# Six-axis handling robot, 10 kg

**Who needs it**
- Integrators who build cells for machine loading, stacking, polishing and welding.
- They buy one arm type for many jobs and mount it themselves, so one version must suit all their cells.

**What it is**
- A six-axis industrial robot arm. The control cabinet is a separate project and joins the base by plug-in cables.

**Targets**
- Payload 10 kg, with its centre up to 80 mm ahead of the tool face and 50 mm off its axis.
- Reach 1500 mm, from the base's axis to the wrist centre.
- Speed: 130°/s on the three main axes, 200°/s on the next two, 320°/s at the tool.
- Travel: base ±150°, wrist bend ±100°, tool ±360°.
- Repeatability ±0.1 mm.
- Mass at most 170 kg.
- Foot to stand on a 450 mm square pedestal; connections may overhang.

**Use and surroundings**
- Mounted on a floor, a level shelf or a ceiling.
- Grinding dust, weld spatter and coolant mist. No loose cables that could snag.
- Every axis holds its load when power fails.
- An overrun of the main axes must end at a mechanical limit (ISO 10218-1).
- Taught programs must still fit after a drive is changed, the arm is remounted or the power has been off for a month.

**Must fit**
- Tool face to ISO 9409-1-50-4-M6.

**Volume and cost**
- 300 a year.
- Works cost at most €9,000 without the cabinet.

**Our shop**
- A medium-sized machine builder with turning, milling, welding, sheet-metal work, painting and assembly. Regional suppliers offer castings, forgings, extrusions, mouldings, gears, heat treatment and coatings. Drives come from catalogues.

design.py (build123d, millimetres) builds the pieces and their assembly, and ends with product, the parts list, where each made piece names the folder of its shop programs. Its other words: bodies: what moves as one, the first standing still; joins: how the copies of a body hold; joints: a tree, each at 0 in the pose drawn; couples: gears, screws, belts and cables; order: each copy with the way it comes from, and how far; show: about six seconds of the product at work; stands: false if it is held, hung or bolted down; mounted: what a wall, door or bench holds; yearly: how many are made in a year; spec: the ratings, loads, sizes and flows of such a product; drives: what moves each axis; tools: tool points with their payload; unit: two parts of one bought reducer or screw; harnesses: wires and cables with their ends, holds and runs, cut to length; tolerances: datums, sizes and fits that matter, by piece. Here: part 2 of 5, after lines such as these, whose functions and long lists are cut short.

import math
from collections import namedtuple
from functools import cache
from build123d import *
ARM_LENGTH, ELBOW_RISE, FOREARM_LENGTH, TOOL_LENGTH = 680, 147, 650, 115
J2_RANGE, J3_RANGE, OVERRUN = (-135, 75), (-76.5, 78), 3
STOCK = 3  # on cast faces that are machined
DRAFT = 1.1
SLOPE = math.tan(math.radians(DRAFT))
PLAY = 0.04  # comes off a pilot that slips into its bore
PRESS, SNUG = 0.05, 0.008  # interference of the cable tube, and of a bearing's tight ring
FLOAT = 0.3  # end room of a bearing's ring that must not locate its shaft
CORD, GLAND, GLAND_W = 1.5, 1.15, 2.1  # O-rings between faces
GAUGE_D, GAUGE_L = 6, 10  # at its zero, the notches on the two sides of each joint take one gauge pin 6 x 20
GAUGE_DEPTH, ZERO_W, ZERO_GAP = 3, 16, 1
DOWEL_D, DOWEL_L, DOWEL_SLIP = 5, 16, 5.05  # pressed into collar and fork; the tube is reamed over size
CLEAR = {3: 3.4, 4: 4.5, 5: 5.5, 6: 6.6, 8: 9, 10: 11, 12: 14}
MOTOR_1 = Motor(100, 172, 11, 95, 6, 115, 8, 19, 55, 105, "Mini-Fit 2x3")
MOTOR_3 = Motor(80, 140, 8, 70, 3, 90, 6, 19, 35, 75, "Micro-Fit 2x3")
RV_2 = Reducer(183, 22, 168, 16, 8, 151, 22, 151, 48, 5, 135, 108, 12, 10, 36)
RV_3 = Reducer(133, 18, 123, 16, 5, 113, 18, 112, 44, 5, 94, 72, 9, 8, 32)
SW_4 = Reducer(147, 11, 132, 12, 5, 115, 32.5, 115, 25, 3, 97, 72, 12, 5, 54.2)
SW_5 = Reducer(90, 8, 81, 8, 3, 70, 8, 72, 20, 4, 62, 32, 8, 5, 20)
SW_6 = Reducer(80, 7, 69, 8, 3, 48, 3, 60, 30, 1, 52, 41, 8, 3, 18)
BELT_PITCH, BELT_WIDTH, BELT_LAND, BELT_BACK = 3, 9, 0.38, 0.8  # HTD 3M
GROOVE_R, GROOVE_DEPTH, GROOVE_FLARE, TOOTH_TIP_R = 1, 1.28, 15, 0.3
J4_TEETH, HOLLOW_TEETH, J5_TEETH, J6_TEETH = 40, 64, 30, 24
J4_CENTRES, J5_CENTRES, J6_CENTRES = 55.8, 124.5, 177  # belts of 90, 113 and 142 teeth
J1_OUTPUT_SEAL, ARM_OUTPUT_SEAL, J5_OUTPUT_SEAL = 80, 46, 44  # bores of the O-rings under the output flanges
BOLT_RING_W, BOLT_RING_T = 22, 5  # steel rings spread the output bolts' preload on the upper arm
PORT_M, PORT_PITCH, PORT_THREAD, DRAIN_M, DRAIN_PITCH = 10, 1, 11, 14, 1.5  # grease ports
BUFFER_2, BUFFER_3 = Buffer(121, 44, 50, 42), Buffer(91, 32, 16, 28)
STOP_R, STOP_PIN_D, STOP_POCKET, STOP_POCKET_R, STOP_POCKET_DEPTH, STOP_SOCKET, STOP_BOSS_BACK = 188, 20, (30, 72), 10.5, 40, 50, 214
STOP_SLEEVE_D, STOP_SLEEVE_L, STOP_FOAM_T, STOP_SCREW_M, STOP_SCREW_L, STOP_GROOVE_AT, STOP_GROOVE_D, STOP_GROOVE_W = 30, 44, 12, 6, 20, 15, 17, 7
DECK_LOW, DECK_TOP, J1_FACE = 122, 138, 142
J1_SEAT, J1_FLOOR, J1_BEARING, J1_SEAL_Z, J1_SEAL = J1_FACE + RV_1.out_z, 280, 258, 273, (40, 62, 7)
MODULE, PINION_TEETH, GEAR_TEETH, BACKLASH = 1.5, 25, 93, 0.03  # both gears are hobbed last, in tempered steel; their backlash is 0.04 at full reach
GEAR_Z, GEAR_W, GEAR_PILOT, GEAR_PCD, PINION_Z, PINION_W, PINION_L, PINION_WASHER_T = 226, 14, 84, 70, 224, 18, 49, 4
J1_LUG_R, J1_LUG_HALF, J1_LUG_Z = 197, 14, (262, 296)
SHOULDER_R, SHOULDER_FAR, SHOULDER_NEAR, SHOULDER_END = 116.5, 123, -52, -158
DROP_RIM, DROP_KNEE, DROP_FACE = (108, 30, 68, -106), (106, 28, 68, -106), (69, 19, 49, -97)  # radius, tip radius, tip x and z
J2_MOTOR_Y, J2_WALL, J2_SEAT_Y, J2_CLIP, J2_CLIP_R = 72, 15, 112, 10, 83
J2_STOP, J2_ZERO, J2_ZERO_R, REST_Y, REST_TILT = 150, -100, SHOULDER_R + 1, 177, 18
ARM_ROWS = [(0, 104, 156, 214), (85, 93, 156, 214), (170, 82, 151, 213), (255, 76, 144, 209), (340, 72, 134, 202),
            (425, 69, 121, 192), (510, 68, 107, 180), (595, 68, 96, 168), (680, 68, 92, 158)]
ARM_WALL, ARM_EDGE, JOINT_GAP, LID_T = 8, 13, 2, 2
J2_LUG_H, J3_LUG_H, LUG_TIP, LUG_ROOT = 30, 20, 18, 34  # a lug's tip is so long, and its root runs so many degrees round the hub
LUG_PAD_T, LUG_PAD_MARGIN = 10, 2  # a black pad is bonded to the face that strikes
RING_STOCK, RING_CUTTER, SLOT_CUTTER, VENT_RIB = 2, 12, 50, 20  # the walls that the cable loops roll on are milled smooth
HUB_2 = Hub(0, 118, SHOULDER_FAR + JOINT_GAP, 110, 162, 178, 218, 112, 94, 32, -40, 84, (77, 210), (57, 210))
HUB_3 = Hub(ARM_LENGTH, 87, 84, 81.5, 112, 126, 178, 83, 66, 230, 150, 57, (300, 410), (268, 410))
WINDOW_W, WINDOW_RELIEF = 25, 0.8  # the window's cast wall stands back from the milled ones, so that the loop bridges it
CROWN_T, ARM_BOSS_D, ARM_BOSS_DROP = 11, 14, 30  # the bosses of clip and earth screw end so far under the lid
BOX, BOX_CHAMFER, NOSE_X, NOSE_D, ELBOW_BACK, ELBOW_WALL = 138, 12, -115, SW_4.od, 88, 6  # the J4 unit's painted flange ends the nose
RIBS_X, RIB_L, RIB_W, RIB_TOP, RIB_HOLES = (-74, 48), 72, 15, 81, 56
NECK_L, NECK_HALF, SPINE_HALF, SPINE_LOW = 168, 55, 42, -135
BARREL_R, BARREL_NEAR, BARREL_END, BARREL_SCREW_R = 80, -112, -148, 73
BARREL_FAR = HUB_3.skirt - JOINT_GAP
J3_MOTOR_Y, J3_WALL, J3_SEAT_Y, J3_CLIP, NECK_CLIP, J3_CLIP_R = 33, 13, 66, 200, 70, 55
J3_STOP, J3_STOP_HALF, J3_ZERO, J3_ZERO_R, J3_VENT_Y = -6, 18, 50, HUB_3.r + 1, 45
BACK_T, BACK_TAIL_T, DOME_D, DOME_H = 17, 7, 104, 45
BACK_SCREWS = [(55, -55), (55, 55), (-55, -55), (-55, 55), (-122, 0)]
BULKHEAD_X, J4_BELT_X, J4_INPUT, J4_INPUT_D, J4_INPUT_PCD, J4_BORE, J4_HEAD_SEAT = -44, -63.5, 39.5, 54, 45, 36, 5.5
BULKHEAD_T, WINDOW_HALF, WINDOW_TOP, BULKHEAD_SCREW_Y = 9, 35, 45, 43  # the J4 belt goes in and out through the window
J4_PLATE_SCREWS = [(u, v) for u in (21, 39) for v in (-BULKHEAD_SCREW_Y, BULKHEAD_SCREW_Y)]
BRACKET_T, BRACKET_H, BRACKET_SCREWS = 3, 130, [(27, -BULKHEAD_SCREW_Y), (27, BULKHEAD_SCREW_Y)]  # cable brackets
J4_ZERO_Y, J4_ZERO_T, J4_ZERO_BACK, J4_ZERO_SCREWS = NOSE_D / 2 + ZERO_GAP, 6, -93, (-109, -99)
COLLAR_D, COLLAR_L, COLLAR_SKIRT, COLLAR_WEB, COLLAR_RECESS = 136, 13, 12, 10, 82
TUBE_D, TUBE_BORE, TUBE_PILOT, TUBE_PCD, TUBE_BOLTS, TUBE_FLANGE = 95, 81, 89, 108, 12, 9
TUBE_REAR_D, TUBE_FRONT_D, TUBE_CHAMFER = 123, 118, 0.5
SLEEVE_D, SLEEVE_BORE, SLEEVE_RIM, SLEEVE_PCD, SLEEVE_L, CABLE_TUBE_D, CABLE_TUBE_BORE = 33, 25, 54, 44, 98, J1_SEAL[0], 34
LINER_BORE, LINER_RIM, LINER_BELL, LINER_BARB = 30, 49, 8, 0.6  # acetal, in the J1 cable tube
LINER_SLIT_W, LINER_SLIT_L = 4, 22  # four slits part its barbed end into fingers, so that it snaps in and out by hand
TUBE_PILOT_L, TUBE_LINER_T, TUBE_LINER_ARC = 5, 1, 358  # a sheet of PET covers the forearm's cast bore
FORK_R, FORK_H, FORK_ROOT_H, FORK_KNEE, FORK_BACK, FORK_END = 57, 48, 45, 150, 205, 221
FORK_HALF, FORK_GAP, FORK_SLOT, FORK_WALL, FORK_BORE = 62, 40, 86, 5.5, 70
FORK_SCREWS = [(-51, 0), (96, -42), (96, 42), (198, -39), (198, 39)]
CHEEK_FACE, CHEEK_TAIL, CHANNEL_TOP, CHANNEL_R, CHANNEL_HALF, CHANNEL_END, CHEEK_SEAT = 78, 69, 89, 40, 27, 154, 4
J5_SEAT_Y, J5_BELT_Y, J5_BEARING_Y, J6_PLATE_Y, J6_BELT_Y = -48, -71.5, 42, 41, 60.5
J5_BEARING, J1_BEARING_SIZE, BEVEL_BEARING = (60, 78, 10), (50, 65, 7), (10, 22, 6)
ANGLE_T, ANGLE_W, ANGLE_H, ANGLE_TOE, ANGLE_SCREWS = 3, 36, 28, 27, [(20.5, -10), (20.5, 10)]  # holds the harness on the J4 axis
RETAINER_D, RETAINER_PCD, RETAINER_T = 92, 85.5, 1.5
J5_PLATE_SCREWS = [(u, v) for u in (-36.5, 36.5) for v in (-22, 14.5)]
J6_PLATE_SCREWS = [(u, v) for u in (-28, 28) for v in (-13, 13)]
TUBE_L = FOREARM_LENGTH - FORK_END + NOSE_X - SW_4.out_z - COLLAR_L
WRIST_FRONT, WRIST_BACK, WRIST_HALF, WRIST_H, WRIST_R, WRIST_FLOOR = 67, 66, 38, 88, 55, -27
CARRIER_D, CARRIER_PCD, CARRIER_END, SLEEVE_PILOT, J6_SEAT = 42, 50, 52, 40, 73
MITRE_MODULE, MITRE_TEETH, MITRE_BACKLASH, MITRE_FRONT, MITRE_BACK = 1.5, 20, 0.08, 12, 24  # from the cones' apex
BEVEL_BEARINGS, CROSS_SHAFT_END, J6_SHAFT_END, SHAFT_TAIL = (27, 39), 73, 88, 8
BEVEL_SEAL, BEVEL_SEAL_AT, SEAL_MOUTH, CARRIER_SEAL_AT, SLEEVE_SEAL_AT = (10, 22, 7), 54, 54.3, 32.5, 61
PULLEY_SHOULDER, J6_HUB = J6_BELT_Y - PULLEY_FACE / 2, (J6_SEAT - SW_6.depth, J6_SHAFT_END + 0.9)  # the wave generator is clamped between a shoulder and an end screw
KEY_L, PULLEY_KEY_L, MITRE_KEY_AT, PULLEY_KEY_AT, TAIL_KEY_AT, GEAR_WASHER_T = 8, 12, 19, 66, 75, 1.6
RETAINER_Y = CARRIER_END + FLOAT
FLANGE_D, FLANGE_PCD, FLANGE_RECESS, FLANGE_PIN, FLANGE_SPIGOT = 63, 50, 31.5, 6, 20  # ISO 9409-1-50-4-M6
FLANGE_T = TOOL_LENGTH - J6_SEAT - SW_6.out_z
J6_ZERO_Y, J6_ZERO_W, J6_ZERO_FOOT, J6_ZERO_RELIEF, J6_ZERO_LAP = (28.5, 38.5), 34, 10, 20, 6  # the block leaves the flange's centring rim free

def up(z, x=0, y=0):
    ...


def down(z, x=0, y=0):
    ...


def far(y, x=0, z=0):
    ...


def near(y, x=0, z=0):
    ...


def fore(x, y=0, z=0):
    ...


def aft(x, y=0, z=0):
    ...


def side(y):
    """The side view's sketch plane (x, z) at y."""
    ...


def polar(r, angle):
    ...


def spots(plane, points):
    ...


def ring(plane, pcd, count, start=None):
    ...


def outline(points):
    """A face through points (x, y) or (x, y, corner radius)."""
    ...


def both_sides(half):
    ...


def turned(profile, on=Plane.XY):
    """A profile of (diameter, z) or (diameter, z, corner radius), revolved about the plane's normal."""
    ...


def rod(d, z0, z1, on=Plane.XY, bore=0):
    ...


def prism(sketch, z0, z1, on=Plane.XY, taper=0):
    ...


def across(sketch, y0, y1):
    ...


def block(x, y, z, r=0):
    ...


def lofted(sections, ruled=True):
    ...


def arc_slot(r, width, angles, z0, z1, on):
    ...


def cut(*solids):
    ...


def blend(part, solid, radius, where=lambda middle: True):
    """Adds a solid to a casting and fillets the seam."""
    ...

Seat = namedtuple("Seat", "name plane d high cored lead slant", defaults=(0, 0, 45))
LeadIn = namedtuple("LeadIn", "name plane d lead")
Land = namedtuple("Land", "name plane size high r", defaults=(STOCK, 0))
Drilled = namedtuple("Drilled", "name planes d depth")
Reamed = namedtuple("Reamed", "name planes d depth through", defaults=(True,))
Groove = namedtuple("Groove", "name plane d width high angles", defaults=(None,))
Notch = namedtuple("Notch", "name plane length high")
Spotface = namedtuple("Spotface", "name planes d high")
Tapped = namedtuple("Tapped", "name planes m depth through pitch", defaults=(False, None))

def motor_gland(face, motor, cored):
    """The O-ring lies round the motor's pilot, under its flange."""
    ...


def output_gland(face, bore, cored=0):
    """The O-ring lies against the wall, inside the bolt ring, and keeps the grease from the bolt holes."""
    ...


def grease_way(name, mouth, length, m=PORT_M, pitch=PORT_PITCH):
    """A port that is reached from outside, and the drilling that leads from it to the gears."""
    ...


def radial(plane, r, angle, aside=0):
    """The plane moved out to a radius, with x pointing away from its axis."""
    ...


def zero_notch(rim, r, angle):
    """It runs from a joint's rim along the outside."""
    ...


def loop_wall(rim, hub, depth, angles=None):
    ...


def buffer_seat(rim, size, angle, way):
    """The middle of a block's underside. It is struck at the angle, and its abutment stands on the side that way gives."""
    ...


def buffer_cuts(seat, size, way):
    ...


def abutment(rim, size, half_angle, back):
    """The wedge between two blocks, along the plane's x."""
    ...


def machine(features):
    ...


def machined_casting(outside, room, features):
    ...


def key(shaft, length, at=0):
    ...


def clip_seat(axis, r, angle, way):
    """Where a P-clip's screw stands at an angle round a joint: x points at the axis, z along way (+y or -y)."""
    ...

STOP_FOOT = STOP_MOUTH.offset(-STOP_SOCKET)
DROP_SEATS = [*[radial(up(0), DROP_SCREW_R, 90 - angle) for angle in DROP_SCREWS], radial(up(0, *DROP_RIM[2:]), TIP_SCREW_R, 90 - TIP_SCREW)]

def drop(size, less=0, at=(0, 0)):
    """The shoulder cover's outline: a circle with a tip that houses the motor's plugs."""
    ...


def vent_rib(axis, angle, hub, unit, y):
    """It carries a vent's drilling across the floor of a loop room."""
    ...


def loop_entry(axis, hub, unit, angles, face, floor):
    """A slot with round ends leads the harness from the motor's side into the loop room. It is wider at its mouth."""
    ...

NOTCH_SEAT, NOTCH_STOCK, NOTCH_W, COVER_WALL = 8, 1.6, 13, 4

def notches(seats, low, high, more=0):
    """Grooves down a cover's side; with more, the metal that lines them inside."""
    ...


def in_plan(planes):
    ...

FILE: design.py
def cover_cuts(screws, land):
    seats = spots(up(NOTCH_SEAT), in_plan(screws))
    return [land, Spotface("screw seats", seats, 11, NOTCH_STOCK), Drilled("screw holes", [down(0, x, y) for x, y in in_plan(screws)], CLEAR[5], NOTCH_SEAT + NOTCH_STOCK)]


DROP_H, BARREL_COVER_H = SHOULDER_NEAR - SHOULDER_END - 1, BARREL_NEAR - BARREL_END - 1
BARREL_SCREWS = [radial(up(0), BARREL_SCREW_R, angle) for angle in (90, 0, -90, -180)]
SHOULDER_COVER_CUTS = cover_cuts(DROP_SEATS, Land("rim", down(0, 0, -16), (220, 250)))
ELBOW_COVER_CUTS = cover_cuts(BARREL_SCREWS, Seat("rim", down(0), 2 * BARREL_R + 8, STOCK, 120))


@cache
def shoulder_cover_casting():
    def shell(wall):
        return lofted([(up(-STOCK), drop(DROP_RIM, wall)), (up(DROP_H - 29 - wall / 2), drop(DROP_KNEE, wall)), (up(DROP_H - wall), drop(DROP_FACE, wall / 2))])
    with BuildPart() as room:
        add(shell(COVER_WALL))
        cut(*notches(DROP_SEATS, -STOCK, DROP_H, COVER_WALL))
    with BuildPart() as part:
        add(shell(0))
        fillet(part.edges().group_by(Axis.Z)[-1], 6)
        cut(*notches(DROP_SEATS, NOTCH_SEAT + NOTCH_STOCK, DROP_H))
    return part.part, room.part


def make_shoulder_cover():
    return machined_casting(*shoulder_cover_casting(), SHOULDER_COVER_CUTS)


@cache
def elbow_cover_casting():
    def shell(wall):
        d = 2 * (BARREL_R - wall)
        return turned([(0, -STOCK), (d, -STOCK), (d - 1.6, BARREL_COVER_H - 9 - wall / 2, 6), (2 * BARREL_R - 19 - wall, BARREL_COVER_H - wall, 6), (0, BARREL_COVER_H - wall)])
    with BuildPart() as room:
        add(shell(COVER_WALL))
        cut(*notches(BARREL_SCREWS, -STOCK, BARREL_COVER_H, COVER_WALL))
    with BuildPart() as part:
        add(shell(0))
        cut(*notches(BARREL_SCREWS, NOTCH_SEAT + NOTCH_STOCK, BARREL_COVER_H))
    return part.part, room.part


def make_elbow_motor_cover():
    return machined_casting(*elbow_cover_casting(), ELBOW_COVER_CUTS)


# ================================================================ Upper arm: origin on J2, z toward J3
# Stop lugs: the angle at which the pad strikes, the side of it on which the lug lies, its height and its buffer
J2_LUGS = [(J2_STOP + OVERRUN - J2_RANGE[0], 1, J2_LUG_H, BUFFER_2)]
J3_LUGS = [(J3_STOP + end + way * (J3_STOP_HALF + OVERRUN), way, J3_LUG_H, BUFFER_3) for end, way in zip(J3_RANGE, (-1, 1))]
ARM_ENDS = ((HUB_2, RV_2, J2_SEAT_Y + RV_2.out_z, J2_LUGS), (HUB_3, RV_3, J3_SEAT_Y + RV_3.out_z, J3_LUGS))


def beam(wall=0):
    sections = []
    for z, half, y0, y1 in ARM_ROWS:
        x, y0, y1, r = half - wall, y0 + wall, y1 - wall, ARM_EDGE - wall
        crown = 1.3 * SLOPE * x
        sections.append((up(z), outline([(0, y0 - crown), (x, y0, r), (x, y1, r), (0, y1 + crown), (-x, y1, r), (-x, y0, r)])))
    return lofted(sections, ruled=False)


def lug_face(hub, angle, way):
    """Its x runs out from the joint's axis along the face that carries the pad."""
    return radial(far(0, z=hub.at), 0, angle + way * round(math.degrees(LUG_PAD_T / hub.r)))


def lug_pad_seat(hub, angle, way, high, buffer):
    face = lug_face(hub, angle, way)
    return Plane(face.from_local_coords((hub.r + high / 2, 0, hub.skirt + 1.5 + buffer.high / 2)), face.x_dir, face.y_dir * -way)


def stop_lug(hub, angle, way, high, buffer):
    tip, top, root = hub.r + high, hub.skirt + buffer.high, polar(hub.r - 2, way * LUG_ROOT)
    axis = far(0, z=hub.at)
    with BuildPart() as part:
        add(turned([(2 * hub.r - 4, hub.skirt + 2), (2 * tip + 4, hub.skirt + 3), (2 * tip + 4, top), (2 * hub.r - 4, hub.web - 4)], axis))
        add(prism(outline([(hub.r - 20, 0), (tip, 0, 2), (tip - 2, way * LUG_TIP, 6), root]), hub.skirt, hub.web, lug_face(hub, angle, way)), mode=Mode.INTERSECT)
    return part.part


def lid_screws(hub):
    return ring(far(hub.crown, z=hub.at), hub.mouth + hub.crown_r, 6)


def arm_bosses(hub):
    """The seats of the loop's clip and of the earth screw."""
    return [clip_seat(far(hub.crown - ARM_BOSS_DROP, z=hub.at), hub.clip_r, angle, 1) for angle in (hub.clip, hub.earth)]


def window_ends(hub):
    """The angles of the middles of its round ends."""
    inset = round(math.degrees(WINDOW_W / (2 * hub.ring - WINDOW_W)))
    return hub.window[0] + inset, hub.window[1] - inset


@cache
def arm_outside():
    with BuildPart() as part:
        add(beam())
        for hub, _, _, lugs in ARM_ENDS:
            drum = [(0, hub.skirt - STOCK), (2 * hub.r, hub.skirt - STOCK), (2 * hub.r, hub.crown - 3 * (hub.r - hub.crown_r), 30), (2 * hub.crown_r - 1, hub.crown + STOCK), (0, hub.crown + STOCK)]
            blend(part, turned(drum, far(0, z=hub.at)), 6)
            add([stop_lug(hub, *lug) for lug in lugs])
    return part.part


@cache
def arm_room():
    with BuildPart() as part:
        add(beam(ARM_WALL))
        for hub, unit, face, _ in ARM_ENDS:
            axis, wall, pad, ceiling = far(0, z=hub.at), 2 * (hub.ring - RING_STOCK), unit.out_pcd + BOLT_RING_W, hub.crown - CROWN_T - RING_STOCK
            cut(rod(2 * hub.r + 2, 0, hub.web - 0.5, axis), rod(2 * hub.mouth + 6, 0, 300, axis))
            add(turned([(0, hub.skirt - STOCK), (wall, hub.skirt - STOCK), (wall, hub.floor, 4),
                        (unit.out_d + 16, hub.floor), (unit.out_d + 12, face - 3 - STOCK), (unit.out_d - 6, face - 3 - STOCK), (unit.out_d - 8, face - STOCK), (0, face - STOCK)], axis))
            add(turned([(0, hub.web + STOCK), (pad - 2, hub.web + STOCK), (pad + 1, hub.web - 0.5), (wall, hub.web - 0.5, 3),
                        (wall, ceiling, 2), (2 * hub.mouth, ceiling), (2 * hub.mouth, hub.crown + STOCK), (0, hub.crown + STOCK)], axis))
            add(arc_slot(hub.ring + WINDOW_RELIEF - WINDOW_W / 2, WINDOW_W, window_ends(hub), hub.floor - 7, hub.web + 5, axis))
            cut(*[turned([(0, 2), (ARM_BOSS_D, 2), (ARM_BOSS_D + 3, hub.web - 1 - boss.origin.Y), (0, hub.web - 1 - boss.origin.Y)], boss) for boss in arm_bosses(hub)])
    return part.part


def hub_cuts(hub, unit, face):
    web = far(hub.web, z=hub.at)
    return [
        Seat("skirt", near(hub.skirt, z=hub.at), 2 * hub.r + 6, STOCK, 2 * (hub.ring - RING_STOCK)),
        *loop_wall(near(hub.skirt, z=hub.at), hub, hub.floor - hub.skirt - 5),
        Seat("top of the output seat", near(face - 3, z=hub.at), unit.out_d + 24, STOCK, unit.out_d - 8),
        Seat("output seat", near(face, z=hub.at), unit.out_d, 3, 0, 0.6),
        output_gland(near(face, z=hub.at), ARM_OUTPUT_SEAL),
        Seat("lid face", far(hub.crown, z=hub.at), 2 * hub.crown_r + 10, STOCK, 2 * hub.mouth),
        Groove("track of the loop", web.offset(3), 2 * hub.ring, SLOT_CUTTER, hub.crown - CROWN_T - hub.web - 3, hub.track),
        Seat("face under the output bolts", web, unit.out_pcd + BOLT_RING_W + 2, STOCK),
        Drilled("output bolts", ring(web, unit.out_pcd, unit.out_bolts), CLEAR[unit.out_m], hub.web - face),
        Tapped("grease port", [web], PORT_M, hub.web - face, True, PORT_PITCH),
        Spotface("clip and earth bosses", arm_bosses(hub), ARM_BOSS_D + 2, 2),
        Tapped("clip and earth screws", arm_bosses(hub), 5, 10.5),
        Tapped("lid screws", lid_screws(hub), 4, 7.5),
    ]


ARM_CLIP_SEATS, ARM_EARTHS = zip(arm_bosses(HUB_2), arm_bosses(HUB_3))
ARM_CUTS = [*[feature for end in ARM_ENDS for feature in hub_cuts(*end[:3])],
            zero_notch(near(HUB_2.skirt), J2_ZERO_R, -J2_ZERO), zero_notch(near(HUB_3.skirt, z=ARM_LENGTH), J3_ZERO_R, -J3_ZERO)]


def make_upper_arm():
    return machined_casting(arm_outside(), arm_room(), ARM_CUTS)


# ================================================================ Elbow
BARREL = far(0, z=-ELBOW_RISE)
BARREL_RIM = BARREL.offset(BARREL_FAR)
J3_BUFFERS = {way: buffer_seat(BARREL_RIM, BUFFER_3, J3_STOP - way * J3_STOP_HALF, way) for way in (1, -1)}
J3_MOTOR_FACE, J3_VENT = near(J3_MOTOR_Y, z=-ELBOW_RISE), aft(HUB_3.r - 2, J3_VENT_Y, -ELBOW_RISE)
J3_CLIP_SEATS = [clip_seat(BARREL.offset(J3_MOTOR_Y), J3_CLIP_R, angle, -1) for angle in (J3_CLIP, NECK_CLIP)]
J3_FLOOR = J3_MOTOR_Y + J3_WALL
BARREL_SPOTS = ring(near(BARREL_NEAR, z=-ELBOW_RISE), 2 * BARREL_SCREW_R, len(BARREL_SCREWS), 0)
J4_PLATE = aft(BULKHEAD_X, z=-J4_CENTRES)
ELBOW_EARTHS = [aft(BULKHEAD_X, way * BULKHEAD_SCREW_Y, 2) for way in (-1, 1)]


def box_section(less=0):
    h, c = BOX / 2 - less, BOX_CHAMFER - less / 2
    return outline(both_sides([(-h - 1.2, 0), (-h, h - c, 8), (c - h, h, 8), (h - c, h, 8), (h, h - c, 8), (h + 1.2, 0)]))


def back_outline(less=0):
    h, c, s = BOX / 2 - less, BOX_CHAMFER - less / 2, SPINE_HALF - less
    return outline(both_sides([(SPINE_LOW + less, s, 12), (-h, s, 4), (-h, h - c, 8), (c - h, h, 8), (h - c, h, 8), (h, h - c, 8)]))


def back_mouth():
    return outline(both_sides([(-108, 34, 8), (-58, 34, 4), (-58, 42, 4), (-42, 59, 4), (42, 59, 4), (59, 42, 4)]))


def neck(less=0):
    def plan(length):
        x = length / 2 - less
        return outline(both_sides([(-x - 1.2, 0), (-x, NECK_HALF - less, 22 - less), (x, NECK_HALF - less, 10 - less), (x + 1.2, 0)]))
    return lofted([(up(-ELBOW_RISE), plan(NECK_L - 12)), (up(-50), plan(NECK_L))])


def rib_plan(grow):
    x, y = RIB_W / 2 + grow, RIB_L / 2 + grow
    return outline(both_sides([(-x - 0.7, 0), (-x, y, x - 0.2), (x, y, x - 0.2), (x + 0.7, 0)]))


@cache
def elbow_outside():
    with BuildPart() as barrel:
        add(turned([(0, BARREL_NEAR - STOCK), (2 * BARREL_R, BARREL_NEAR - STOCK), (2 * BARREL_R + 4.4, 0, 100), (2 * HUB_3.r, J3_MOTOR_Y + 4, 100), (2 * HUB_3.r, BARREL_FAR + STOCK), (0, BARREL_FAR + STOCK)], BARREL))
        blend(barrel, neck(), 6)
    with BuildPart() as part:
        add(prism(box_section(), NOSE_X - STOCK, ELBOW_BACK + STOCK, aft(0)))
        add(turned([(0, NOSE_X - STOCK), (NOSE_D - 4, NOSE_X - STOCK), (NOSE_D + 39, NOSE_X + 36, 40), (NOSE_D + 39, 200), (0, 200)], aft(0)), mode=Mode.INTERSECT)
        add(turned([(0, NOSE_X - STOCK), (NOSE_D, NOSE_X - STOCK), (NOSE_D, NOSE_X + 8, 10), (BOX - 4, NOSE_X + 26), (0, NOSE_X + 26)], aft(0)))
        add(barrel.part)
        add(prism(outline(both_sides([(SPINE_LOW - 1, 0), (SPINE_LOW, SPINE_HALF, 12), (-50, SPINE_HALF)])), 50, ELBOW_BACK + STOCK, aft(0)))
        stop, reach = radial(BARREL_RIM, 0, J3_STOP), BUFFER_3.r + BUFFER_3.length + 8  # the J3 stop on its shelf
        add(prism(outline(both_sides([(HUB_3.r - 9, 27), (reach + 3, 42, 12)])), BOX / 2 - 4 - BARREL_FAR, STOCK, stop, DRAFT))
        add(abutment(stop, BUFFER_3, J3_STOP_HALF, reach))
        for x in RIBS_X:
            blend(part, lofted([(up(z, x), rib_plan(grow)) for z, grow in ((BOX / 2 - 2, 1.5), (RIB_TOP + 2, 0))]), 3)
        add(lofted([(up(z), outline(both_sides([(NOSE_X - STOCK, 15 - e), (RIBS_X[0], 15 - e)]))) for z, e in ((BOX / 2 - 4, 0), (BOX / 2 + 7, 3))]))  # ridge from the nose to the front rib
        pad = outline(both_sides([(NOSE_X - STOCK, ZERO_W / 2 + 5), (J4_ZERO_BACK + 2, ZERO_W / 2 + 5, 4)]))  # under the J4 zero block
        add(prism(pad, 0, BOX / 2 - 5 - J4_ZERO_Y - STOCK, side(BOX / 2 - 5), DRAFT))
    return part.part


@cache
def elbow_room():
    wall = 2 * (HUB_3.ring - RING_STOCK)
    with BuildPart() as part:
        add(prism(box_section(ELBOW_WALL), NOSE_X + 18, ELBOW_BACK - 12, aft(0)))
        add(turned([(0, NOSE_X + 17), (NOSE_D + 2, NOSE_X + 17), (NOSE_D + 30, NOSE_X + 43), (NOSE_D + 30, 200), (0, 200)], aft(0)), mode=Mode.INTERSECT)
        add(neck(ELBOW_WALL))
        cut(rod(2 * HUB_3.r + 1, J3_MOTOR_Y + 0.5, 100, BARREL), rod(RV_3.od, -1, 2 * STOCK, J3_MOTOR_FACE))  # the motor's pad stays whole
        add(turned([(0, BARREL_NEAR - STOCK), (148, BARREL_NEAR - STOCK), (152, 0), (161, J3_MOTOR_Y + 0.5, 3), (126, J3_MOTOR_Y + 0.5), (122, J3_MOTOR_Y - STOCK),
                    (MOTOR_3.pilot - 6, J3_MOTOR_Y - STOCK), (MOTOR_3.pilot - 6, J3_FLOOR), (RV_3.pilot - 6, J3_FLOOR),
                    (RV_3.pilot - 6, J3_SEAT_Y + STOCK), (RV_3.od, J3_SEAT_Y + STOCK),
                    (RV_3.od, J3_FLOOR, 3), (wall, J3_FLOOR, 3), (wall, BARREL_FAR + STOCK), (0, BARREL_FAR + STOCK)], BARREL))
        cut(vent_rib(BARREL, 90, HUB_3, RV_3, J3_VENT_Y))
        add(loop_entry(BARREL, HUB_3, RV_3, (J3_CLIP + 18, J3_CLIP + 84), J3_MOTOR_Y, J3_FLOOR))
        for boss in BARREL_SPOTS:
            cut(turned([(0, STOCK), (14, STOCK), (14, -20, 6), (0, -20)], boss))
        cut(block((BULKHEAD_X - BULKHEAD_T, BULKHEAD_X - 0.5), (-80, 80), (-62, 80)))  # bulkhead
        cut(block((BULKHEAD_X - 5, BULKHEAD_X + STOCK), (-50, 50), (-46, 36), 2))
        add(prism(outline(both_sides([(-70, WINDOW_HALF - 2), (-55, WINDOW_HALF), (WINDOW_TOP, WINDOW_HALF, 25)])), BULKHEAD_X - 12, BULKHEAD_X + 6, aft(0)))
        add(prism(back_mouth(), ELBOW_BACK - 25, ELBOW_BACK + STOCK, aft(0)))
        add(rod(SW_4.pilot - 2 * STOCK, NOSE_X - STOCK, NOSE_X + 20, aft(0)))
    return part.part


ELBOW_CUTS = [
    Seat("barrel rim", BARREL_RIM, 2 * HUB_3.r + 3, STOCK, 2 * (HUB_3.ring - RING_STOCK)),
    *loop_wall(BARREL_RIM, HUB_3, BARREL_FAR - J3_FLOOR - 2, (106, 434)),
    zero_notch(BARREL_RIM, J3_ZERO_R, J3_ZERO),
    Land("slot of the J4 zero block", far(J4_ZERO_Y, (NOSE_X + J4_ZERO_BACK) / 2), (ZERO_W, J4_ZERO_BACK - NOSE_X + 20), STOCK, 6.5),
    Tapped("zero block screws", [far(J4_ZERO_Y, x) for x in J4_ZERO_SCREWS], 4, 8),
    *[feature for way, seat in J3_BUFFERS.items() for feature in buffer_cuts(seat, BUFFER_3, way)],
    Seat("J3 reducer face", BARREL.offset(J3_SEAT_Y), RV_3.od + 8, STOCK, RV_3.pilot - 6),
    Seat("J3 reducer bore", BARREL.offset(J3_SEAT_Y - RV_3.depth - 1), RV_3.pilot, RV_3.depth + 1, RV_3.pilot - 6, 0.8),
    Tapped("J3 case bolts", ring(BARREL.offset(J3_SEAT_Y), RV_3.pcd, RV_3.bolts), RV_3.m, 14),
    Seat("motor cover rim", near(BARREL_NEAR, z=-ELBOW_RISE), 2 * BARREL_R + 8, STOCK, 130),
    Seat("J3 motor face", J3_MOTOR_FACE, 128, STOCK, MOTOR_3.pilot - 6),
    Seat("J3 motor pilot", BARREL.offset(J3_MOTOR_Y - STOCK - 1), MOTOR_3.pilot, J3_WALL + STOCK + 1, MOTOR_3.pilot - 6, 0.5),
    motor_gland(J3_MOTOR_FACE, MOTOR_3, MOTOR_3.pilot),
    LeadIn("lead-in for the J3 motor", J3_MOTOR_FACE.offset(-GLAND), MOTOR_3.pilot, 0.3),
    Tapped("J3 motor bolts", ring(J3_MOTOR_FACE, MOTOR_3.pcd, 4), MOTOR_3.m, J3_WALL, True),
    Tapped("clip screws", J3_CLIP_SEATS, 5, 9.6),
    Tapped("motor cover screws", BARREL_SPOTS, 5, 12),
    Seat("J4 reducer face", fore(NOSE_X), NOSE_D + 12, STOCK, SW_4.pilot - 6),
    Seat("J4 reducer bore", fore(NOSE_X + 19), SW_4.pilot, 19, SW_4.pilot - 6, 0.6),
    Tapped("J4 case screws", ring(fore(NOSE_X), SW_4.pcd, SW_4.bolts), SW_4.m, 12),
    Land("rear rim", aft(ELBOW_BACK, z=-33), (216, 150)),
    Land("face of the bulkhead", aft(BULKHEAD_X, z=-3), (106, 112), STOCK, 25.5),
    Tapped("motor plate screws", spots(J4_PLATE, J4_PLATE_SCREWS), 4, BULKHEAD_T, True),
    Tapped("cable bracket and earth screws", spots(aft(BULKHEAD_X), BRACKET_SCREWS) + ELBOW_EARTHS, 5, BULKHEAD_T, True),
    *grease_way("J3 grease vent", J3_VENT, HUB_3.r - RV_3.pilot / 2 + 5),
    Tapped("rear cover screws", spots(aft(ELBOW_BACK), BACK_SCREWS), 4, 9),
    Land("tops of the ribs", up(RIB_TOP, sum(RIBS_X) / 2), (150, 84), 2),
    Tapped("threads for a user's load", [up(RIB_TOP, x, y * RIB_HOLES / 2) for x in RIBS_X for y in (-1, 1)], 6, 10),
]


def make_elbow_housing():
    return machined_casting(elbow_outside(), elbow_room(), ELBOW_CUTS)


@cache
def rear_cover_casting():
    with BuildPart() as part:
        add(lofted([(up(-STOCK), back_outline(0.6)), (up(BACK_TAIL_T - 2), back_outline(0.8)), (up(BACK_TAIL_T), back_outline(3))]))
        add(lofted([(up(-STOCK), box_section()), (up(BACK_T - 4), box_section(0.4)), (up(BACK_T), box_section(4))]))
        add(turned([(0, 0), (DOME_D + 12, 0), (DOME_D + 12, BACK_T), (DOME_D, BACK_T, 4), (DOME_D - 8, DOME_H, 14), (0, DOME_H)]))  # room for the harness to turn
    return part.part, turned([(0, -STOCK), (BOX - 14, -STOCK), (BOX - 16, BACK_T - 5, 4), (DOME_D - 9, BACK_T - 5, 4), (DOME_D - 16, DOME_H - 4.5, 10), (0, DOME_H - 4.5)])

REAR_COVER_CUTS = [
    Land("rim", down(0, -33), (216, 150)),
    Spotface("screw seats", spots(up(CHEEK_SEAT), BACK_SCREWS), 8, BACK_T - CHEEK_SEAT),
    Drilled("screw holes", spots(up(CHEEK_SEAT), BACK_SCREWS), CLEAR[4], CHEEK_SEAT),
]


def make_elbow_rear_cover():
    return machined_casting(*rear_cover_casting(), REAR_COVER_CUTS)


# ================================================================ Forearm
@cache
def tube_outside():
    ends = [[(d + 4, -2), (d + 4, TUBE_FLANGE + 1.5), (TUBE_D, TUBE_FLANGE + 2, 2)] for d in (TUBE_REAR_D, TUBE_FRONT_D)]
    return turned([(0, -2), *ends[0], *[(p[0], TUBE_L - p[1], *p[2:]) for p in ends[1][::-1]], (0, TUBE_L + 2)])


TUBE_NECK = TUBE_D + 3
TUBE_CUTS = [*[Drilled("bolt ring", ring(end, TUBE_PCD, TUBE_BOLTS), CLEAR[5], TUBE_FLANGE) for end in (down(0), up(TUBE_L))],
             Reamed("dowel holes", [down(0, -TUBE_PCD / 2), up(TUBE_L, -TUBE_PCD / 2)], DOWEL_SLIP, TUBE_FLANGE)]


def flange_back(d):
    """From the flange's rim over the seat of its bolts to the neck, with both edges chamfered."""
    return [(d, TUBE_FLANGE - TUBE_CHAMFER), (d - 2 * TUBE_CHAMFER, TUBE_FLANGE), (TUBE_NECK, TUBE_FLANGE), (TUBE_NECK, TUBE_FLANGE + 1), (TUBE_NECK - 2, TUBE_FLANGE + 2)]


def make_forearm_tube():
    with BuildPart() as part:
        add(tube_outside())
        cut(rod(TUBE_BORE, -2, TUBE_L + 2))
        for d, end in ((TUBE_REAR_D, up(0)), (TUBE_FRONT_D, down(TUBE_L))):
            cut(turned([(0, -3), (140, -3), (140, TUBE_FLANGE + 4), (TUBE_NECK - 2, TUBE_FLANGE + 4), *flange_back(d)[::-1], (d, 1), (d - 2, 0),
                        (TUBE_PILOT + 1, 0), (TUBE_PILOT, 0.5), (TUBE_PILOT, TUBE_PILOT_L), (0, TUBE_PILOT_L)], end))
        machine(TUBE_CUTS)
    return part.part


def cheek(less=0, r=FORK_R, high=FORK_H, tail=((FORK_KNEE, FORK_H, 200), (FORK_BACK, FORK_ROOT_H, 8))):
    """The fork from the side: a round end on a bar."""
    *knee, (back, root, corner) = tail
    with BuildSketch() as sketch:
        Circle(r - less)
        add(outline(both_sides([(0, high - less), *[(x, z - less, radius) for x, z, radius in knee], (back - less, root - less, max(corner - less, 2))])))
        fillet([v for v in sketch.vertices() if 0 < v.X < r and abs(v.Y) > 1], 25 + less)
    return sketch.sketch


@cache
def fork_outside():
    with BuildPart() as part:
        add(across(cheek(), -FORK_HALF - STOCK, FORK_HALF + STOCK))
        add(turned([(0, FORK_KNEE), (88, FORK_KNEE), (TUBE_FRONT_D, FORK_BACK - 3, 30), (TUBE_FRONT_D, FORK_END + STOCK), (TUBE_PILOT + 6, FORK_END + STOCK), (TUBE_PILOT + 5, FORK_END + 4), (0, FORK_END + 4)], aft(0)))
        gap = [(up(z), outline(both_sides([(-70, FORK_GAP + abs(z) * SLOPE), (FORK_SLOT - 0.5 + abs(z) * SLOPE, FORK_GAP + abs(z) * SLOPE, 6)]))) for z in (-60, 0, 60)]
        cut(lofted(gap))
    return part.part


J5_PLATE, J6_PLATE = near(J5_SEAT_Y, J5_CENTRES), far(J6_PLATE_Y, J6_CENTRES)
BRIDGE = Plane((FORK_END + 2, 0, 0), (0, 0, -1), (1, 0, 0))
FORK_EARTH, FORK_DOWEL = far(45, 128, 35), aft(FORK_END, z=-TUBE_PCD / 2)
J5_ZERO = Plane((0, FORK_GAP - GAUGE_L, 2.5 - WRIST_R), (0, 1, 0), (0, 0, -1))


@cache
def fork_room():
    out = FORK_HALF + STOCK
    with BuildPart() as part:
        add(across(cheek(FORK_WALL), -out, out))
        add(block((180, FORK_BACK), (-42, 42), (-31, 31), 3))
        cut(block((-80, FORK_SLOT + FORK_WALL), (J5_SEAT_Y + 0.5, -J5_SEAT_Y - 0.5), (-70, 70), 3))
        cut(rod(SW_5.od, 0, STOCK - J5_SEAT_Y, near(0)))
        cut(turned([(0, 0), (108, 0), (108, CARRIER_END - 0.5), (91, CARRIER_END - 0.5), (90, CARRIER_END + STOCK), (0, CARRIER_END + STOCK)], far(0)))
        for x, z in FORK_SCREWS:
            cut(rod(9.5, 45, out, far(0, x, z)), rod(9.5, 45, out, near(0, x, z)))
        for plate, screws in ((J5_PLATE, J5_PLATE_SCREWS), (J6_PLATE, J6_PLATE_SCREWS)):
            for u, v in screws:
                way = math.copysign(1, u)
                cut(prism(outline([(u - 5 * way, v - 5.5, 5), (50 * way, v - 5.5), (50 * way, v + 5.5), (u - 5 * way, v + 5.5, 5)]), -10, 2, plate))
        cut(prism(outline(both_sides([(-6, 6, 5.5), (15, 6)])), -11, 2, FORK_EARTH))
        add(rod(SW_5.nose - 6, -out, out, far(0)))
        add(rod(FORK_BORE, 190, FORK_END + 4, aft(0)))
        cut(block((FORK_END - 8, FORK_END + 8), (-45, 45), (-ANGLE_TOE, -14), 2))  # bridge for the clip's angle
    return part.part


FORK_CUTS = [
    Land("near rim", near(-FORK_HALF, 75), (124, 274)),
    Seat("J5 reducer face", near(J5_SEAT_Y), SW_5.od + 2, STOCK, SW_5.nose - 6),
    Seat("J5 reducer bore", near(-FORK_GAP + 1), SW_5.nose, -J5_SEAT_Y - FORK_GAP + 1, SW_5.nose - 6, 0.5),
    Tapped("J5 case screws", ring(near(J5_SEAT_Y), SW_5.pcd, SW_5.bolts), SW_5.m, 8, True),
    Land("J5 motor plate seat", spots(J5_PLATE, [(0, -4)])[0], (84, 54), 2, 4.5),
    Tapped("J5 motor plate screws", spots(J5_PLATE, J5_PLATE_SCREWS), 4, 10, True),
    Tapped("near cover screws", [near(-FORK_HALF, x, z) for x, z in FORK_SCREWS], 4, 9),
    Land("far rim", far(FORK_HALF, 75), (124, 274)),
    Seat("retainer face", far(RETAINER_Y), RETAINER_D + 1, FORK_HALF - RETAINER_Y, SW_5.nose - 6),
    Seat("support bearing bore", far(J5_BEARING_Y - FLOAT), J5_BEARING[1] + PLAY / 2, J5_BEARING[2] + 2 * FLOAT, SW_5.nose - 6, 0.5),
    Seat("opening behind the bearing", far(FORK_GAP - 1), 73, 3, SW_5.nose - 6),
    Land("J6 motor plate seat", spots(J6_PLATE, [(0, -1)])[0], (69, 44), FORK_HALF - J6_PLATE_Y, 4.5),
    Tapped("retainer screws", ring(far(RETAINER_Y), RETAINER_PCD, 4), 3, 7.5),
    Tapped("J6 motor plate screws", spots(J6_PLATE, J6_PLATE_SCREWS), 4, 10, True),
    Tapped("far cover screws", [far(FORK_HALF, x, z) for x, z in FORK_SCREWS], 4, 9),
    Spotface("earth boss", [FORK_EARTH], 14, 2),
    Tapped("earth screw", [FORK_EARTH], 5, 11, True),
    Land("face of the bridge", spots(BRIDGE, [(20, 0)])[0], (17, 40), 2, 4.5),
    Tapped("clip angle screws", spots(BRIDGE, ANGLE_SCREWS), 4, 10, True),
    Tapped("tube bolts", ring(aft(FORK_END), TUBE_PCD, TUBE_BOLTS), 5, 12.5),
    Reamed("dowel hole", [FORK_DOWEL], DOWEL_D, DOWEL_L / 2, False),
    Notch("J5 zero notch", spots(J5_ZERO, [(GAUGE_L / 2, 0)])[0], GAUGE_L + 1, 5),
]
FORK_PILOT = Seat("face and pilot for the tube", aft(FORK_END), TUBE_FRONT_D + 8, 4, TUBE_PILOT - 2 * PLAY)


def make_fork():
    with BuildPart() as part:
        add(fork_outside())
        cut(fork_room())
        cut(rod(FORK_PILOT.d, 0, FORK_PILOT.high, FORK_PILOT.plane, FORK_PILOT.cored))
        machine(FORK_CUTS)
    return part.part


@cache
def fork_cover_casting():
    face, tail, top = (y - FORK_HALF - 1 for y in (CHEEK_FACE, CHEEK_TAIL, CHANNEL_TOP))

    def channel(less):
        return cheek(less, CHANNEL_R, CHANNEL_HALF, ((CHANNEL_END, CHANNEL_HALF, 10),))

    def shell(side_wall, wall):
        with BuildPart() as ridge:
            add(lofted([(up(face - 3 - wall), channel(wall - 1)), (up(top - wall), channel(wall + 3))]))
            fillet(ridge.edges().group_by(Axis.Z)[-1], 6 - wall)
        with BuildPart() as body:
            add(lofted([(up(-STOCK), cheek(side_wall)), (up(face - wall - 4), cheek(side_wall + 0.5)), (up(face - wall - 1.2), cheek(side_wall + 1.6)), (up(face - wall), cheek(side_wall + 4))]))
            cut(across(outline([(CHANNEL_END, face - wall), (FORK_BACK + 1, tail - wall), (FORK_BACK + 1, top), (CHANNEL_END, top)]), -60, 60))
            add(ridge.part)
        return body.part
    with BuildPart() as room:
        add(shell(4.5, 3.2))
        cut(*[turned([(0, -STOCK), (10, -STOCK), (10.3, 2.5), (14, 6), (15, top), (0, top)], boss) for boss in spots(up(0), FORK_SCREWS)])
    return shell(0, 0), room.part


FORK_COVER_CUTS = [
    Land("rim", down(0, 75), (274, 124)),
    Drilled("screw holes", [down(0, x, y) for x, y in FORK_SCREWS], CLEAR[4], CHEEK_SEAT),
    Spotface("screw seats", spots(up(CHEEK_SEAT), FORK_SCREWS), 7.6, CHEEK_FACE - FORK_HALF - CHEEK_SEAT),
]


def make_fork_cover():
    return machined_casting(*fork_cover_casting(), FORK_COVER_CUTS)


# ================================================================ Wrist
def wrist_side(grow):
    """A round drum on a bar."""
    with BuildSketch() as sketch:
        Circle(WRIST_R + grow)
        add(outline(both_sides([(-WRIST_FRONT - 2, WRIST_H / 2 + grow), (WRIST_BACK + grow, WRIST_H / 2 + grow, 9)])))
        fillet([v for v in sketch.vertices() if abs(v.X) < WRIST_H / 2], 6)
    return sketch.sketch


@cache
def wrist_outside():
    half = WRIST_HALF + 2
    with BuildPart() as part:
        add(lofted([(side(y), wrist_side(crown)) for y, crown in ((-half, 0), (0, 0.8), (half, 0))]))
        fillet([edge for edge in part.edges() if abs(edge.center().Y) > WRIST_HALF and edge.center().X > -WRIST_FRONT], 5)
    return part.part


@cache
def wrist_room():
    with BuildPart() as part:
        add(block((12 - WRIST_FRONT, WRIST_BACK - 8), (WRIST_FLOOR - 2, 28), (-37, 37), 6))
        add(turned([(0, WRIST_FLOOR - 2), (2 * WRIST_R - 14, WRIST_FLOOR - 2, 5), (2 * WRIST_R - 14, 28, 5), (0, 28)], far(0)))
        cut(rod(CARRIER_D - 2, -40, WRIST_FLOOR + 2, far(0)))
        add(rod(CARRIER_D - 6, 0, WRIST_HALF + 2, far(0)))
        add(rod(SLEEVE_PILOT - 6, 0, WRIST_FRONT + 2, fore(0)))
    return part.part


J5_FACE = J5_SEAT_Y - SW_5.flange + SW_5.out_z
WRIST_PLUGS = [down(-WRIST_H / 2 + 1, x) for x in (-45, 45)]  # filler and vent
WRIST_CUTS = [
    Land("near side", near(-WRIST_HALF), (2 * WRIST_R + 6, 146), 2),
    Seat("J5 output seat", near(J5_FACE), SW_5.out_d, WRIST_HALF + J5_FACE, 0, 0.4),
    Groove("gland of the output's O-ring", near(J5_FACE + GLAND), J5_OUTPUT_SEAL + 2 * CORD, GLAND_W, GLAND),
    Drilled("J5 output screws", ring(near(J5_FACE), SW_5.out_pcd, SW_5.out_bolts), CLEAR[SW_5.out_m], WRIST_FLOOR + 2 - J5_FACE),
    Land("far side", far(WRIST_HALF), (2 * WRIST_R + 6, 146), 2),
    Seat("carrier bore", far(27), CARRIER_D, WRIST_HALF - 27, CARRIER_D - 6, 0.8),
    Seat("face under the output screws", far(WRIST_FLOOR), CARRIER_D - 1, 2),
    Tapped("carrier screws", ring(far(WRIST_HALF), CARRIER_PCD, 6), 4, 10, True),
    Land("front", fore(-WRIST_FRONT), (100, 84), 2),
    Seat("sleeve bore", fore(13 - WRIST_FRONT), SLEEVE_PILOT, 13, SLEEVE_PILOT - 6, 0.8),
    Tapped("J6 case screws", ring(fore(-WRIST_FRONT), SW_6.pcd, SW_6.bolts), SW_6.m, 8),
    Spotface("plug seats", WRIST_PLUGS, 16, 2),
    Tapped("grease ports", WRIST_PLUGS, PORT_M, 7, True, PORT_PITCH),
    Notch("J5 zero notch", J5_ZERO, GAUGE_L + 3, 4),
]


def make_wrist_body():
    return machined_casting(wrist_outside(), wrist_room(), WRIST_CUTS)


# ================================================================ Turned pieces: profiles of (diameter, z)
def bearing_bore(mouth):
    """The bore of a bevel shaft's seal, circlip and two bearings, from the seal's end to the lip."""
    d, (first, second) = BEVEL_BEARING[1], BEVEL_BEARINGS
    clip = second + BEVEL_BEARING[2]
    return [(d + 1, mouth), (d, mouth - 0.5), (d, clip + 1.1), (d + 1, clip + 1.1), (d + 1, clip), (d, clip), (d, first), (d - 3, first), (d - 3, first - 2)]


def bevel_shaft_profile(shoulder, end):
    """The seal's track is a little under size, so that the bearing doesn't score it."""
    d, track, tail, nose = BEVEL_BEARING[0] + SNUG, BEVEL_SEAL[0] - PLAY, SHAFT_TAIL - PLAY / 2, MITRE_FRONT + 0.5
    a, b, c = BEVEL_BEARINGS[0] + BEVEL_BEARING[2], BEVEL_BEARINGS[1], BEVEL_BEARINGS[1] + BEVEL_BEARING[2]
    return [(0, nose), (d - 1, nose), (d, nose + 0.5), (d, a), (d + 2.5, a), (d + 2.5, b), (d, b), (d, c), (track, c + 0.5), (track, shoulder - 0.8), (track - 0.5, shoulder),
            (tail, shoulder), (tail, end - 0.5), (tail - 1, end), (0, end)]


HOLLOW_OD = round(HOLLOW_TEETH * BELT_PITCH / math.pi - 2 * BELT_LAND, 2)
HOLLOW_L = J4_BELT_X - NOSE_X - J4_INPUT + BELT_WIDTH / 2 + 1
GEAR_OD, PINION_OD, GEAR_NECK = MODULE * (GEAR_TEETH + 2), MODULE * (PINION_TEETH + 2), J1_BEARING - GEAR_Z
CABLE_TUBE_L = J1_FLOOR - DECK_LOW - 1
COLLAR = [(SLEEVE_D, 0), (SW_4.out_d, 0), (SW_4.out_d, -1.6), (SW_4.out_d + 0.8, -2), (SW_4.nose + 2, -2), (SW_4.nose + 2, -COLLAR_SKIRT),
          (COLLAR_D - 2, -COLLAR_SKIRT), (COLLAR_D, 1 - COLLAR_SKIRT), (COLLAR_D, COLLAR_L - 2), (COLLAR_D - 4, COLLAR_L), (TUBE_PILOT - PLAY, COLLAR_L),
          (TUBE_PILOT - PLAY, COLLAR_L + 3.5), (TUBE_PILOT - 1, COLLAR_L + 4), (COLLAR_RECESS, COLLAR_L + 4), (COLLAR_RECESS, COLLAR_WEB), (SLEEVE_D + 1, COLLAR_WEB), (SLEEVE_D, COLLAR_WEB - 0.5)]
TOOL_FLANGE = [(0, -3), (FLANGE_SPIGOT - 1, -3), (FLANGE_SPIGOT - PLAY / 2, -2.5), (FLANGE_SPIGOT - PLAY / 2, 0), (FLANGE_D - 3, 0), (FLANGE_D, 1.5), (FLANGE_D, FLANGE_T - 1),
               (FLANGE_D - 2, FLANGE_T), (FLANGE_RECESS + 1, FLANGE_T), (FLANGE_RECESS, FLANGE_T - 0.5), (FLANGE_RECESS, FLANGE_T - 6), (0, FLANGE_T - 6)]
CARRIER = [*bearing_bore(SEAL_MOUTH), (CARRIER_D - 1, BEVEL_BEARINGS[0] - 2), (CARRIER_D - PLAY / 2, BEVEL_BEARINGS[0] - 1.5), (CARRIER_D - PLAY / 2, WRIST_HALF),
           (J5_BEARING[0] + 4, WRIST_HALF), (J5_BEARING[0] + 4, J5_BEARING_Y), (J5_BEARING[0] + SNUG, J5_BEARING_Y), (J5_BEARING[0] + SNUG, CARRIER_END - 0.5), (J5_BEARING[0] - 1, CARRIER_END),
           (30, CARRIER_END), (30, SEAL_MOUTH)]
BEARING_SLEEVE = [*bearing_bore(SEAL_MOUTH), (31, BEVEL_BEARINGS[0] - 2), (32, BEVEL_BEARINGS[0] - 1.5), (32, 54), (SLEEVE_PILOT - 1, 54), (SLEEVE_PILOT - PLAY / 2, 54.5),
                  (SLEEVE_PILOT - PLAY / 2, WRIST_FRONT), (2 * WRIST_HALF - 1, WRIST_FRONT), (2 * WRIST_HALF - 1, J6_SEAT),
                  (SW_6.pilot + 2 * GLAND_W, J6_SEAT), (SW_6.pilot + 2 * GLAND_W, J6_SEAT - GLAND), (SW_6.pilot + 0.6, J6_SEAT - GLAND), (SW_6.pilot, J6_SEAT - GLAND - 0.3),
                  (SW_6.pilot, J6_SEAT - SW_6.depth - 0.5), (26, J6_SEAT - SW_6.depth - 0.5), (26, SEAL_MOUTH)]
CABLE_TUBE = [(CABLE_TUBE_BORE, -2), (38, -4), (44, -4), (44, 0), (CABLE_TUBE_D + PRESS, 0), (CABLE_TUBE_D + PRESS, 18), (CABLE_TUBE_D - 0.1, 19), (CABLE_TUBE_D - 0.1, CABLE_TUBE_L - 6),
              (CABLE_TUBE_D - 3.5, CABLE_TUBE_L), (CABLE_TUBE_BORE, CABLE_TUBE_L)]  # the nose opens the seal's lip at 16 degrees
LINER_D, BARB_D, BARB_Z, LINER_LOW = CABLE_TUBE_BORE - 0.3, CABLE_TUBE_BORE + 2 * LINER_BARB, CABLE_TUBE_L + 0.8, CABLE_TUBE[1][1] - LINER_BELL - 2
CABLE_LINER = [(LINER_BORE, LINER_LOW, LINER_BELL), (LINER_RIM, LINER_LOW), (LINER_RIM, CABLE_TUBE[1][1]), (LINER_D, CABLE_TUBE[1][1]), (LINER_D, BARB_Z), (BARB_D, BARB_Z), (BARB_D, BARB_Z + 1),
               (LINER_D - 0.5, BARB_Z + 4), (LINER_BORE + 1.5, BARB_Z + 4), (LINER_BORE, BARB_Z + 1)]
STOP_PIN_L, STOP_SHANK = J1_LUG_Z[1] - STOP_FOOT.origin.Z, STOP_PIN_D - 0.1
STOP_PIN = [(0, 0), (STOP_SHANK - 2, 0), (STOP_SHANK, 1), (STOP_SHANK, STOP_PIN_L - 1), (STOP_SHANK - 2, STOP_PIN_L), (0, STOP_PIN_L)]
STOP_GROOVE = (STOP_GROOVE_AT - STOP_GROOVE_W / 2, STOP_GROOVE_AT + STOP_GROOVE_W / 2)
STOP_SLEEVE = [(STOP_PIN_D, 0), (STOP_SLEEVE_D, 0), (STOP_SLEEVE_D, STOP_SLEEVE_L), (STOP_PIN_D, STOP_SLEEVE_L)]
CABLE_SLEEVE = [(SLEEVE_BORE, 1), (SLEEVE_BORE + 4, 3), (SLEEVE_RIM, 3), (SLEEVE_RIM, 0), (SLEEVE_D - 0.2, 0), (SLEEVE_D - 0.2, 0.5 - SLEEVE_L), (SLEEVE_D - 1.2, -SLEEVE_L),
                (SLEEVE_BORE + 4, -SLEEVE_L), (SLEEVE_BORE, 2 - SLEEVE_L)]
HOLLOW_PULLEY = [(J4_BORE, 0), (J4_INPUT_D, 0), (J4_INPUT_D, -2.7), (J4_INPUT_D + 0.6, -3), (HOLLOW_OD, -3), (HOLLOW_OD, HOLLOW_L), (J4_BORE, HOLLOW_L)]
CENTRE_GEAR = [(44, 2), (GEAR_PILOT, 2), (GEAR_PILOT, 0.4), (GEAR_PILOT + 0.8, 0), (GEAR_OD, 0), (GEAR_OD, GEAR_W), (54, GEAR_W), (54, GEAR_NECK), (J1_BEARING_SIZE[0] + SNUG, GEAR_NECK),
               (J1_BEARING_SIZE[0] + SNUG, GEAR_NECK + 6), (J1_BEARING_SIZE[0] - 1, GEAR_NECK + 6.5), (44, GEAR_NECK + 6.5)]
PINION = [(MOTOR_1.shaft, 0), (PINION_OD, 0), (PINION_OD, PINION_W), (32, PINION_W), (32, PINION_L - 1), (30, PINION_L), (MOTOR_1.shaft + 1, PINION_L), (MOTOR_1.shaft, PINION_L - 0.5)]

COLLAR_CUTS = [Drilled("output screws", ring(up(COLLAR_WEB), SW_4.out_pcd, SW_4.out_bolts), CLEAR[SW_4.out_m], COLLAR_WEB),
               Tapped("sleeve screws", ring(up(COLLAR_WEB), SLEEVE_PCD, 3), 3, COLLAR_WEB, True),
               Tapped("tube bolts", ring(up(COLLAR_L), TUBE_PCD, TUBE_BOLTS), 5, COLLAR_L + 2, True),
               Reamed("dowel hole", [up(COLLAR_L, -TUBE_PCD / 2)], DOWEL_D, DOWEL_L / 2, False),
               zero_notch(down(-COLLAR_SKIRT), COLLAR_D / 2 - GAUGE_DEPTH, -90)]
FLANGE_CUTS = [Tapped("tool screws", ring(up(FLANGE_T), FLANGE_PCD, 4), 6, FLANGE_T, True),
               Reamed("pin hole", [up(FLANGE_T, FLANGE_PCD / 2)], FLANGE_PIN, FLANGE_T),
               Drilled("output screws", ring(up(FLANGE_T), SW_6.out_pcd, SW_6.out_bolts), CLEAR[SW_6.out_m], FLANGE_T),
               Spotface("their heads", ring(up(FLANGE_T - 4), SW_6.out_pcd, SW_6.out_bolts), 6.2, 4),
               Notch("J6 zero notch", radial(down(J6_ZERO_LAP), FLANGE_D / 2 - GAUGE_DEPTH, -90), GAUGE_D + 1, J6_ZERO_LAP)]
CARRIER_CUTS = [Drilled("screw holes", ring(up(CARRIER_END), CARRIER_PCD, 6), CLEAR[4], CARRIER_END - WRIST_HALF),
                Spotface("screw heads", ring(up(CARRIER_END - 6), CARRIER_PCD, 6), 7.5, 6)]
BEARING_SLEEVE_CUTS = [Drilled("screw holes", ring(up(J6_SEAT), SW_6.pcd, SW_6.bolts), CLEAR[3], J6_SEAT - WRIST_FRONT)]
CABLE_SLEEVE_CUTS = [Drilled("screw holes", ring(up(3), SLEEVE_PCD, 3), CLEAR[3], 3)]
HOLLOW_PULLEY_CUTS = [Drilled("screw holes", ring(up(HOLLOW_L), J4_INPUT_PCD, 6), CLEAR[4], HOLLOW_L)]
CENTRE_GEAR_CUTS = [Drilled("screw holes", ring(up(GEAR_W), GEAR_PCD, 6), CLEAR[5], GEAR_W - 2)]
BEVEL_SHAFT_CUTS = [Tapped("end screw", [down(MITRE_FRONT + 0.5)], 4, 10)]
J6_SHAFT_CUTS = [*BEVEL_SHAFT_CUTS, Tapped("screw of the wave generator", [up(J6_SHAFT_END)], 4, 7)]


def turned_piece(profile, features=()):
    with BuildPart() as part:
        add(turned(profile))
        if features:
            machine(features)
    return part.part


def make_forearm_collar():
    return turned_piece(COLLAR, COLLAR_CUTS)


def make_tool_flange():
    return turned_piece(TOOL_FLANGE, FLANGE_CUTS)


def make_bevel_carrier():
    with BuildPart() as part:
        add(turned_piece(CARRIER, CARRIER_CUTS))
        cut(o_ring_groove(CARRIER_D, CARRIER_SEAL_AT))
    return part.part


def make_bearing_sleeve():
    with BuildPart() as part:
        add(turned_piece(BEARING_SLEEVE, BEARING_SLEEVE_CUTS))
        cut(o_ring_groove(SLEEVE_PILOT, SLEEVE_SEAL_AT))
    return part.part


def make_cable_tube():
    return turned_piece(CABLE_TUBE)


def make_cable_liner():
    with BuildPart() as part:
        add(turned(CABLE_LINER))
        top = CABLE_LINER[-2][1]
        with BuildSketch(aft(0, z=top), far(0, z=top)):
            SlotOverall(2 * LINER_SLIT_L, LINER_SLIT_W)
        extrude(amount=BARB_D, both=True, mode=Mode.SUBTRACT)
    return part.part


def make_cable_sleeve():
    return turned_piece(CABLE_SLEEVE, CABLE_SLEEVE_CUTS)


def pitch_r(teeth):
    return teeth * BELT_PITCH / (2 * math.pi)


def pulley_section(teeth):
    """HTD 3M: round grooves that flare outward, between rounded tips."""
    r = round(2 * (pitch_r(teeth) - BELT_LAND), 2) / 2
    apex = r - GROOVE_DEPTH + GROOVE_R - GROOVE_R / math.sin(math.radians(GROOVE_FLARE))
    half = (r + 0.5 - apex) * math.tan(math.radians(GROOVE_FLARE))
    with BuildSketch() as section:
        Circle(r)
        with PolarLocations(0, teeth):
            add(outline([(apex, 0, GROOVE_R), (r + 0.5, -half), (r + 0.5, half)]), mode=Mode.SUBTRACT)
        fillet([v for v in section.vertices() if math.hypot(v.X, v.Y) > r - 0.01], TOOTH_TIP_R)
    return section.sketch


def make_hollow_pulley():
    with BuildPart() as part:
        add(prism(pulley_section(HOLLOW_TEETH), HOLLOW_PULLEY[4][1], HOLLOW_L))
        cut(turned([(0, HOLLOW_L), HOLLOW_PULLEY[-1], *HOLLOW_PULLEY[:4], (0, HOLLOW_PULLEY[4][1])]))
        machine(HOLLOW_PULLEY_CUTS)
    return part.part


def make_cross_shaft():
    with BuildPart() as part:
        add(turned_piece(bevel_shaft_profile(PULLEY_SHOULDER, CROSS_SHAFT_END), BEVEL_SHAFT_CUTS))
        cut(key(BEVEL_BEARING[0], KEY_L, MITRE_KEY_AT), key(SHAFT_TAIL, PULLEY_KEY_L, PULLEY_KEY_AT))
    return part.part


def make_j6_shaft():
    with BuildPart() as part:
        add(turned_piece(bevel_shaft_profile(J6_HUB[0], J6_SHAFT_END), J6_SHAFT_CUTS))
        cut(key(BEVEL_BEARING[0], KEY_L, MITRE_KEY_AT), key(SHAFT_TAIL, KEY_L, TAIL_KEY_AT))
    return part.part


def flank(module, teeth, backlash=BACKLASH):
    """Radius and half angle of an involute tooth at the root, twice on the way and at the tip."""
    pitch = module * teeth / 2
    base, root, tip = pitch * math.cos(math.radians(20)), pitch - 1.25 * module, pitch + module
    start = max(base, root + 0.25 * module)

    def roll(r):
        angle = math.acos(min(base / r, 1))
        return math.tan(angle) - angle
    return [(r, math.degrees((math.pi * module / 2 - backlash) / (2 * pitch) + roll(pitch) - roll(r))) for r in (root, start, (start + tip) / 2, tip)]
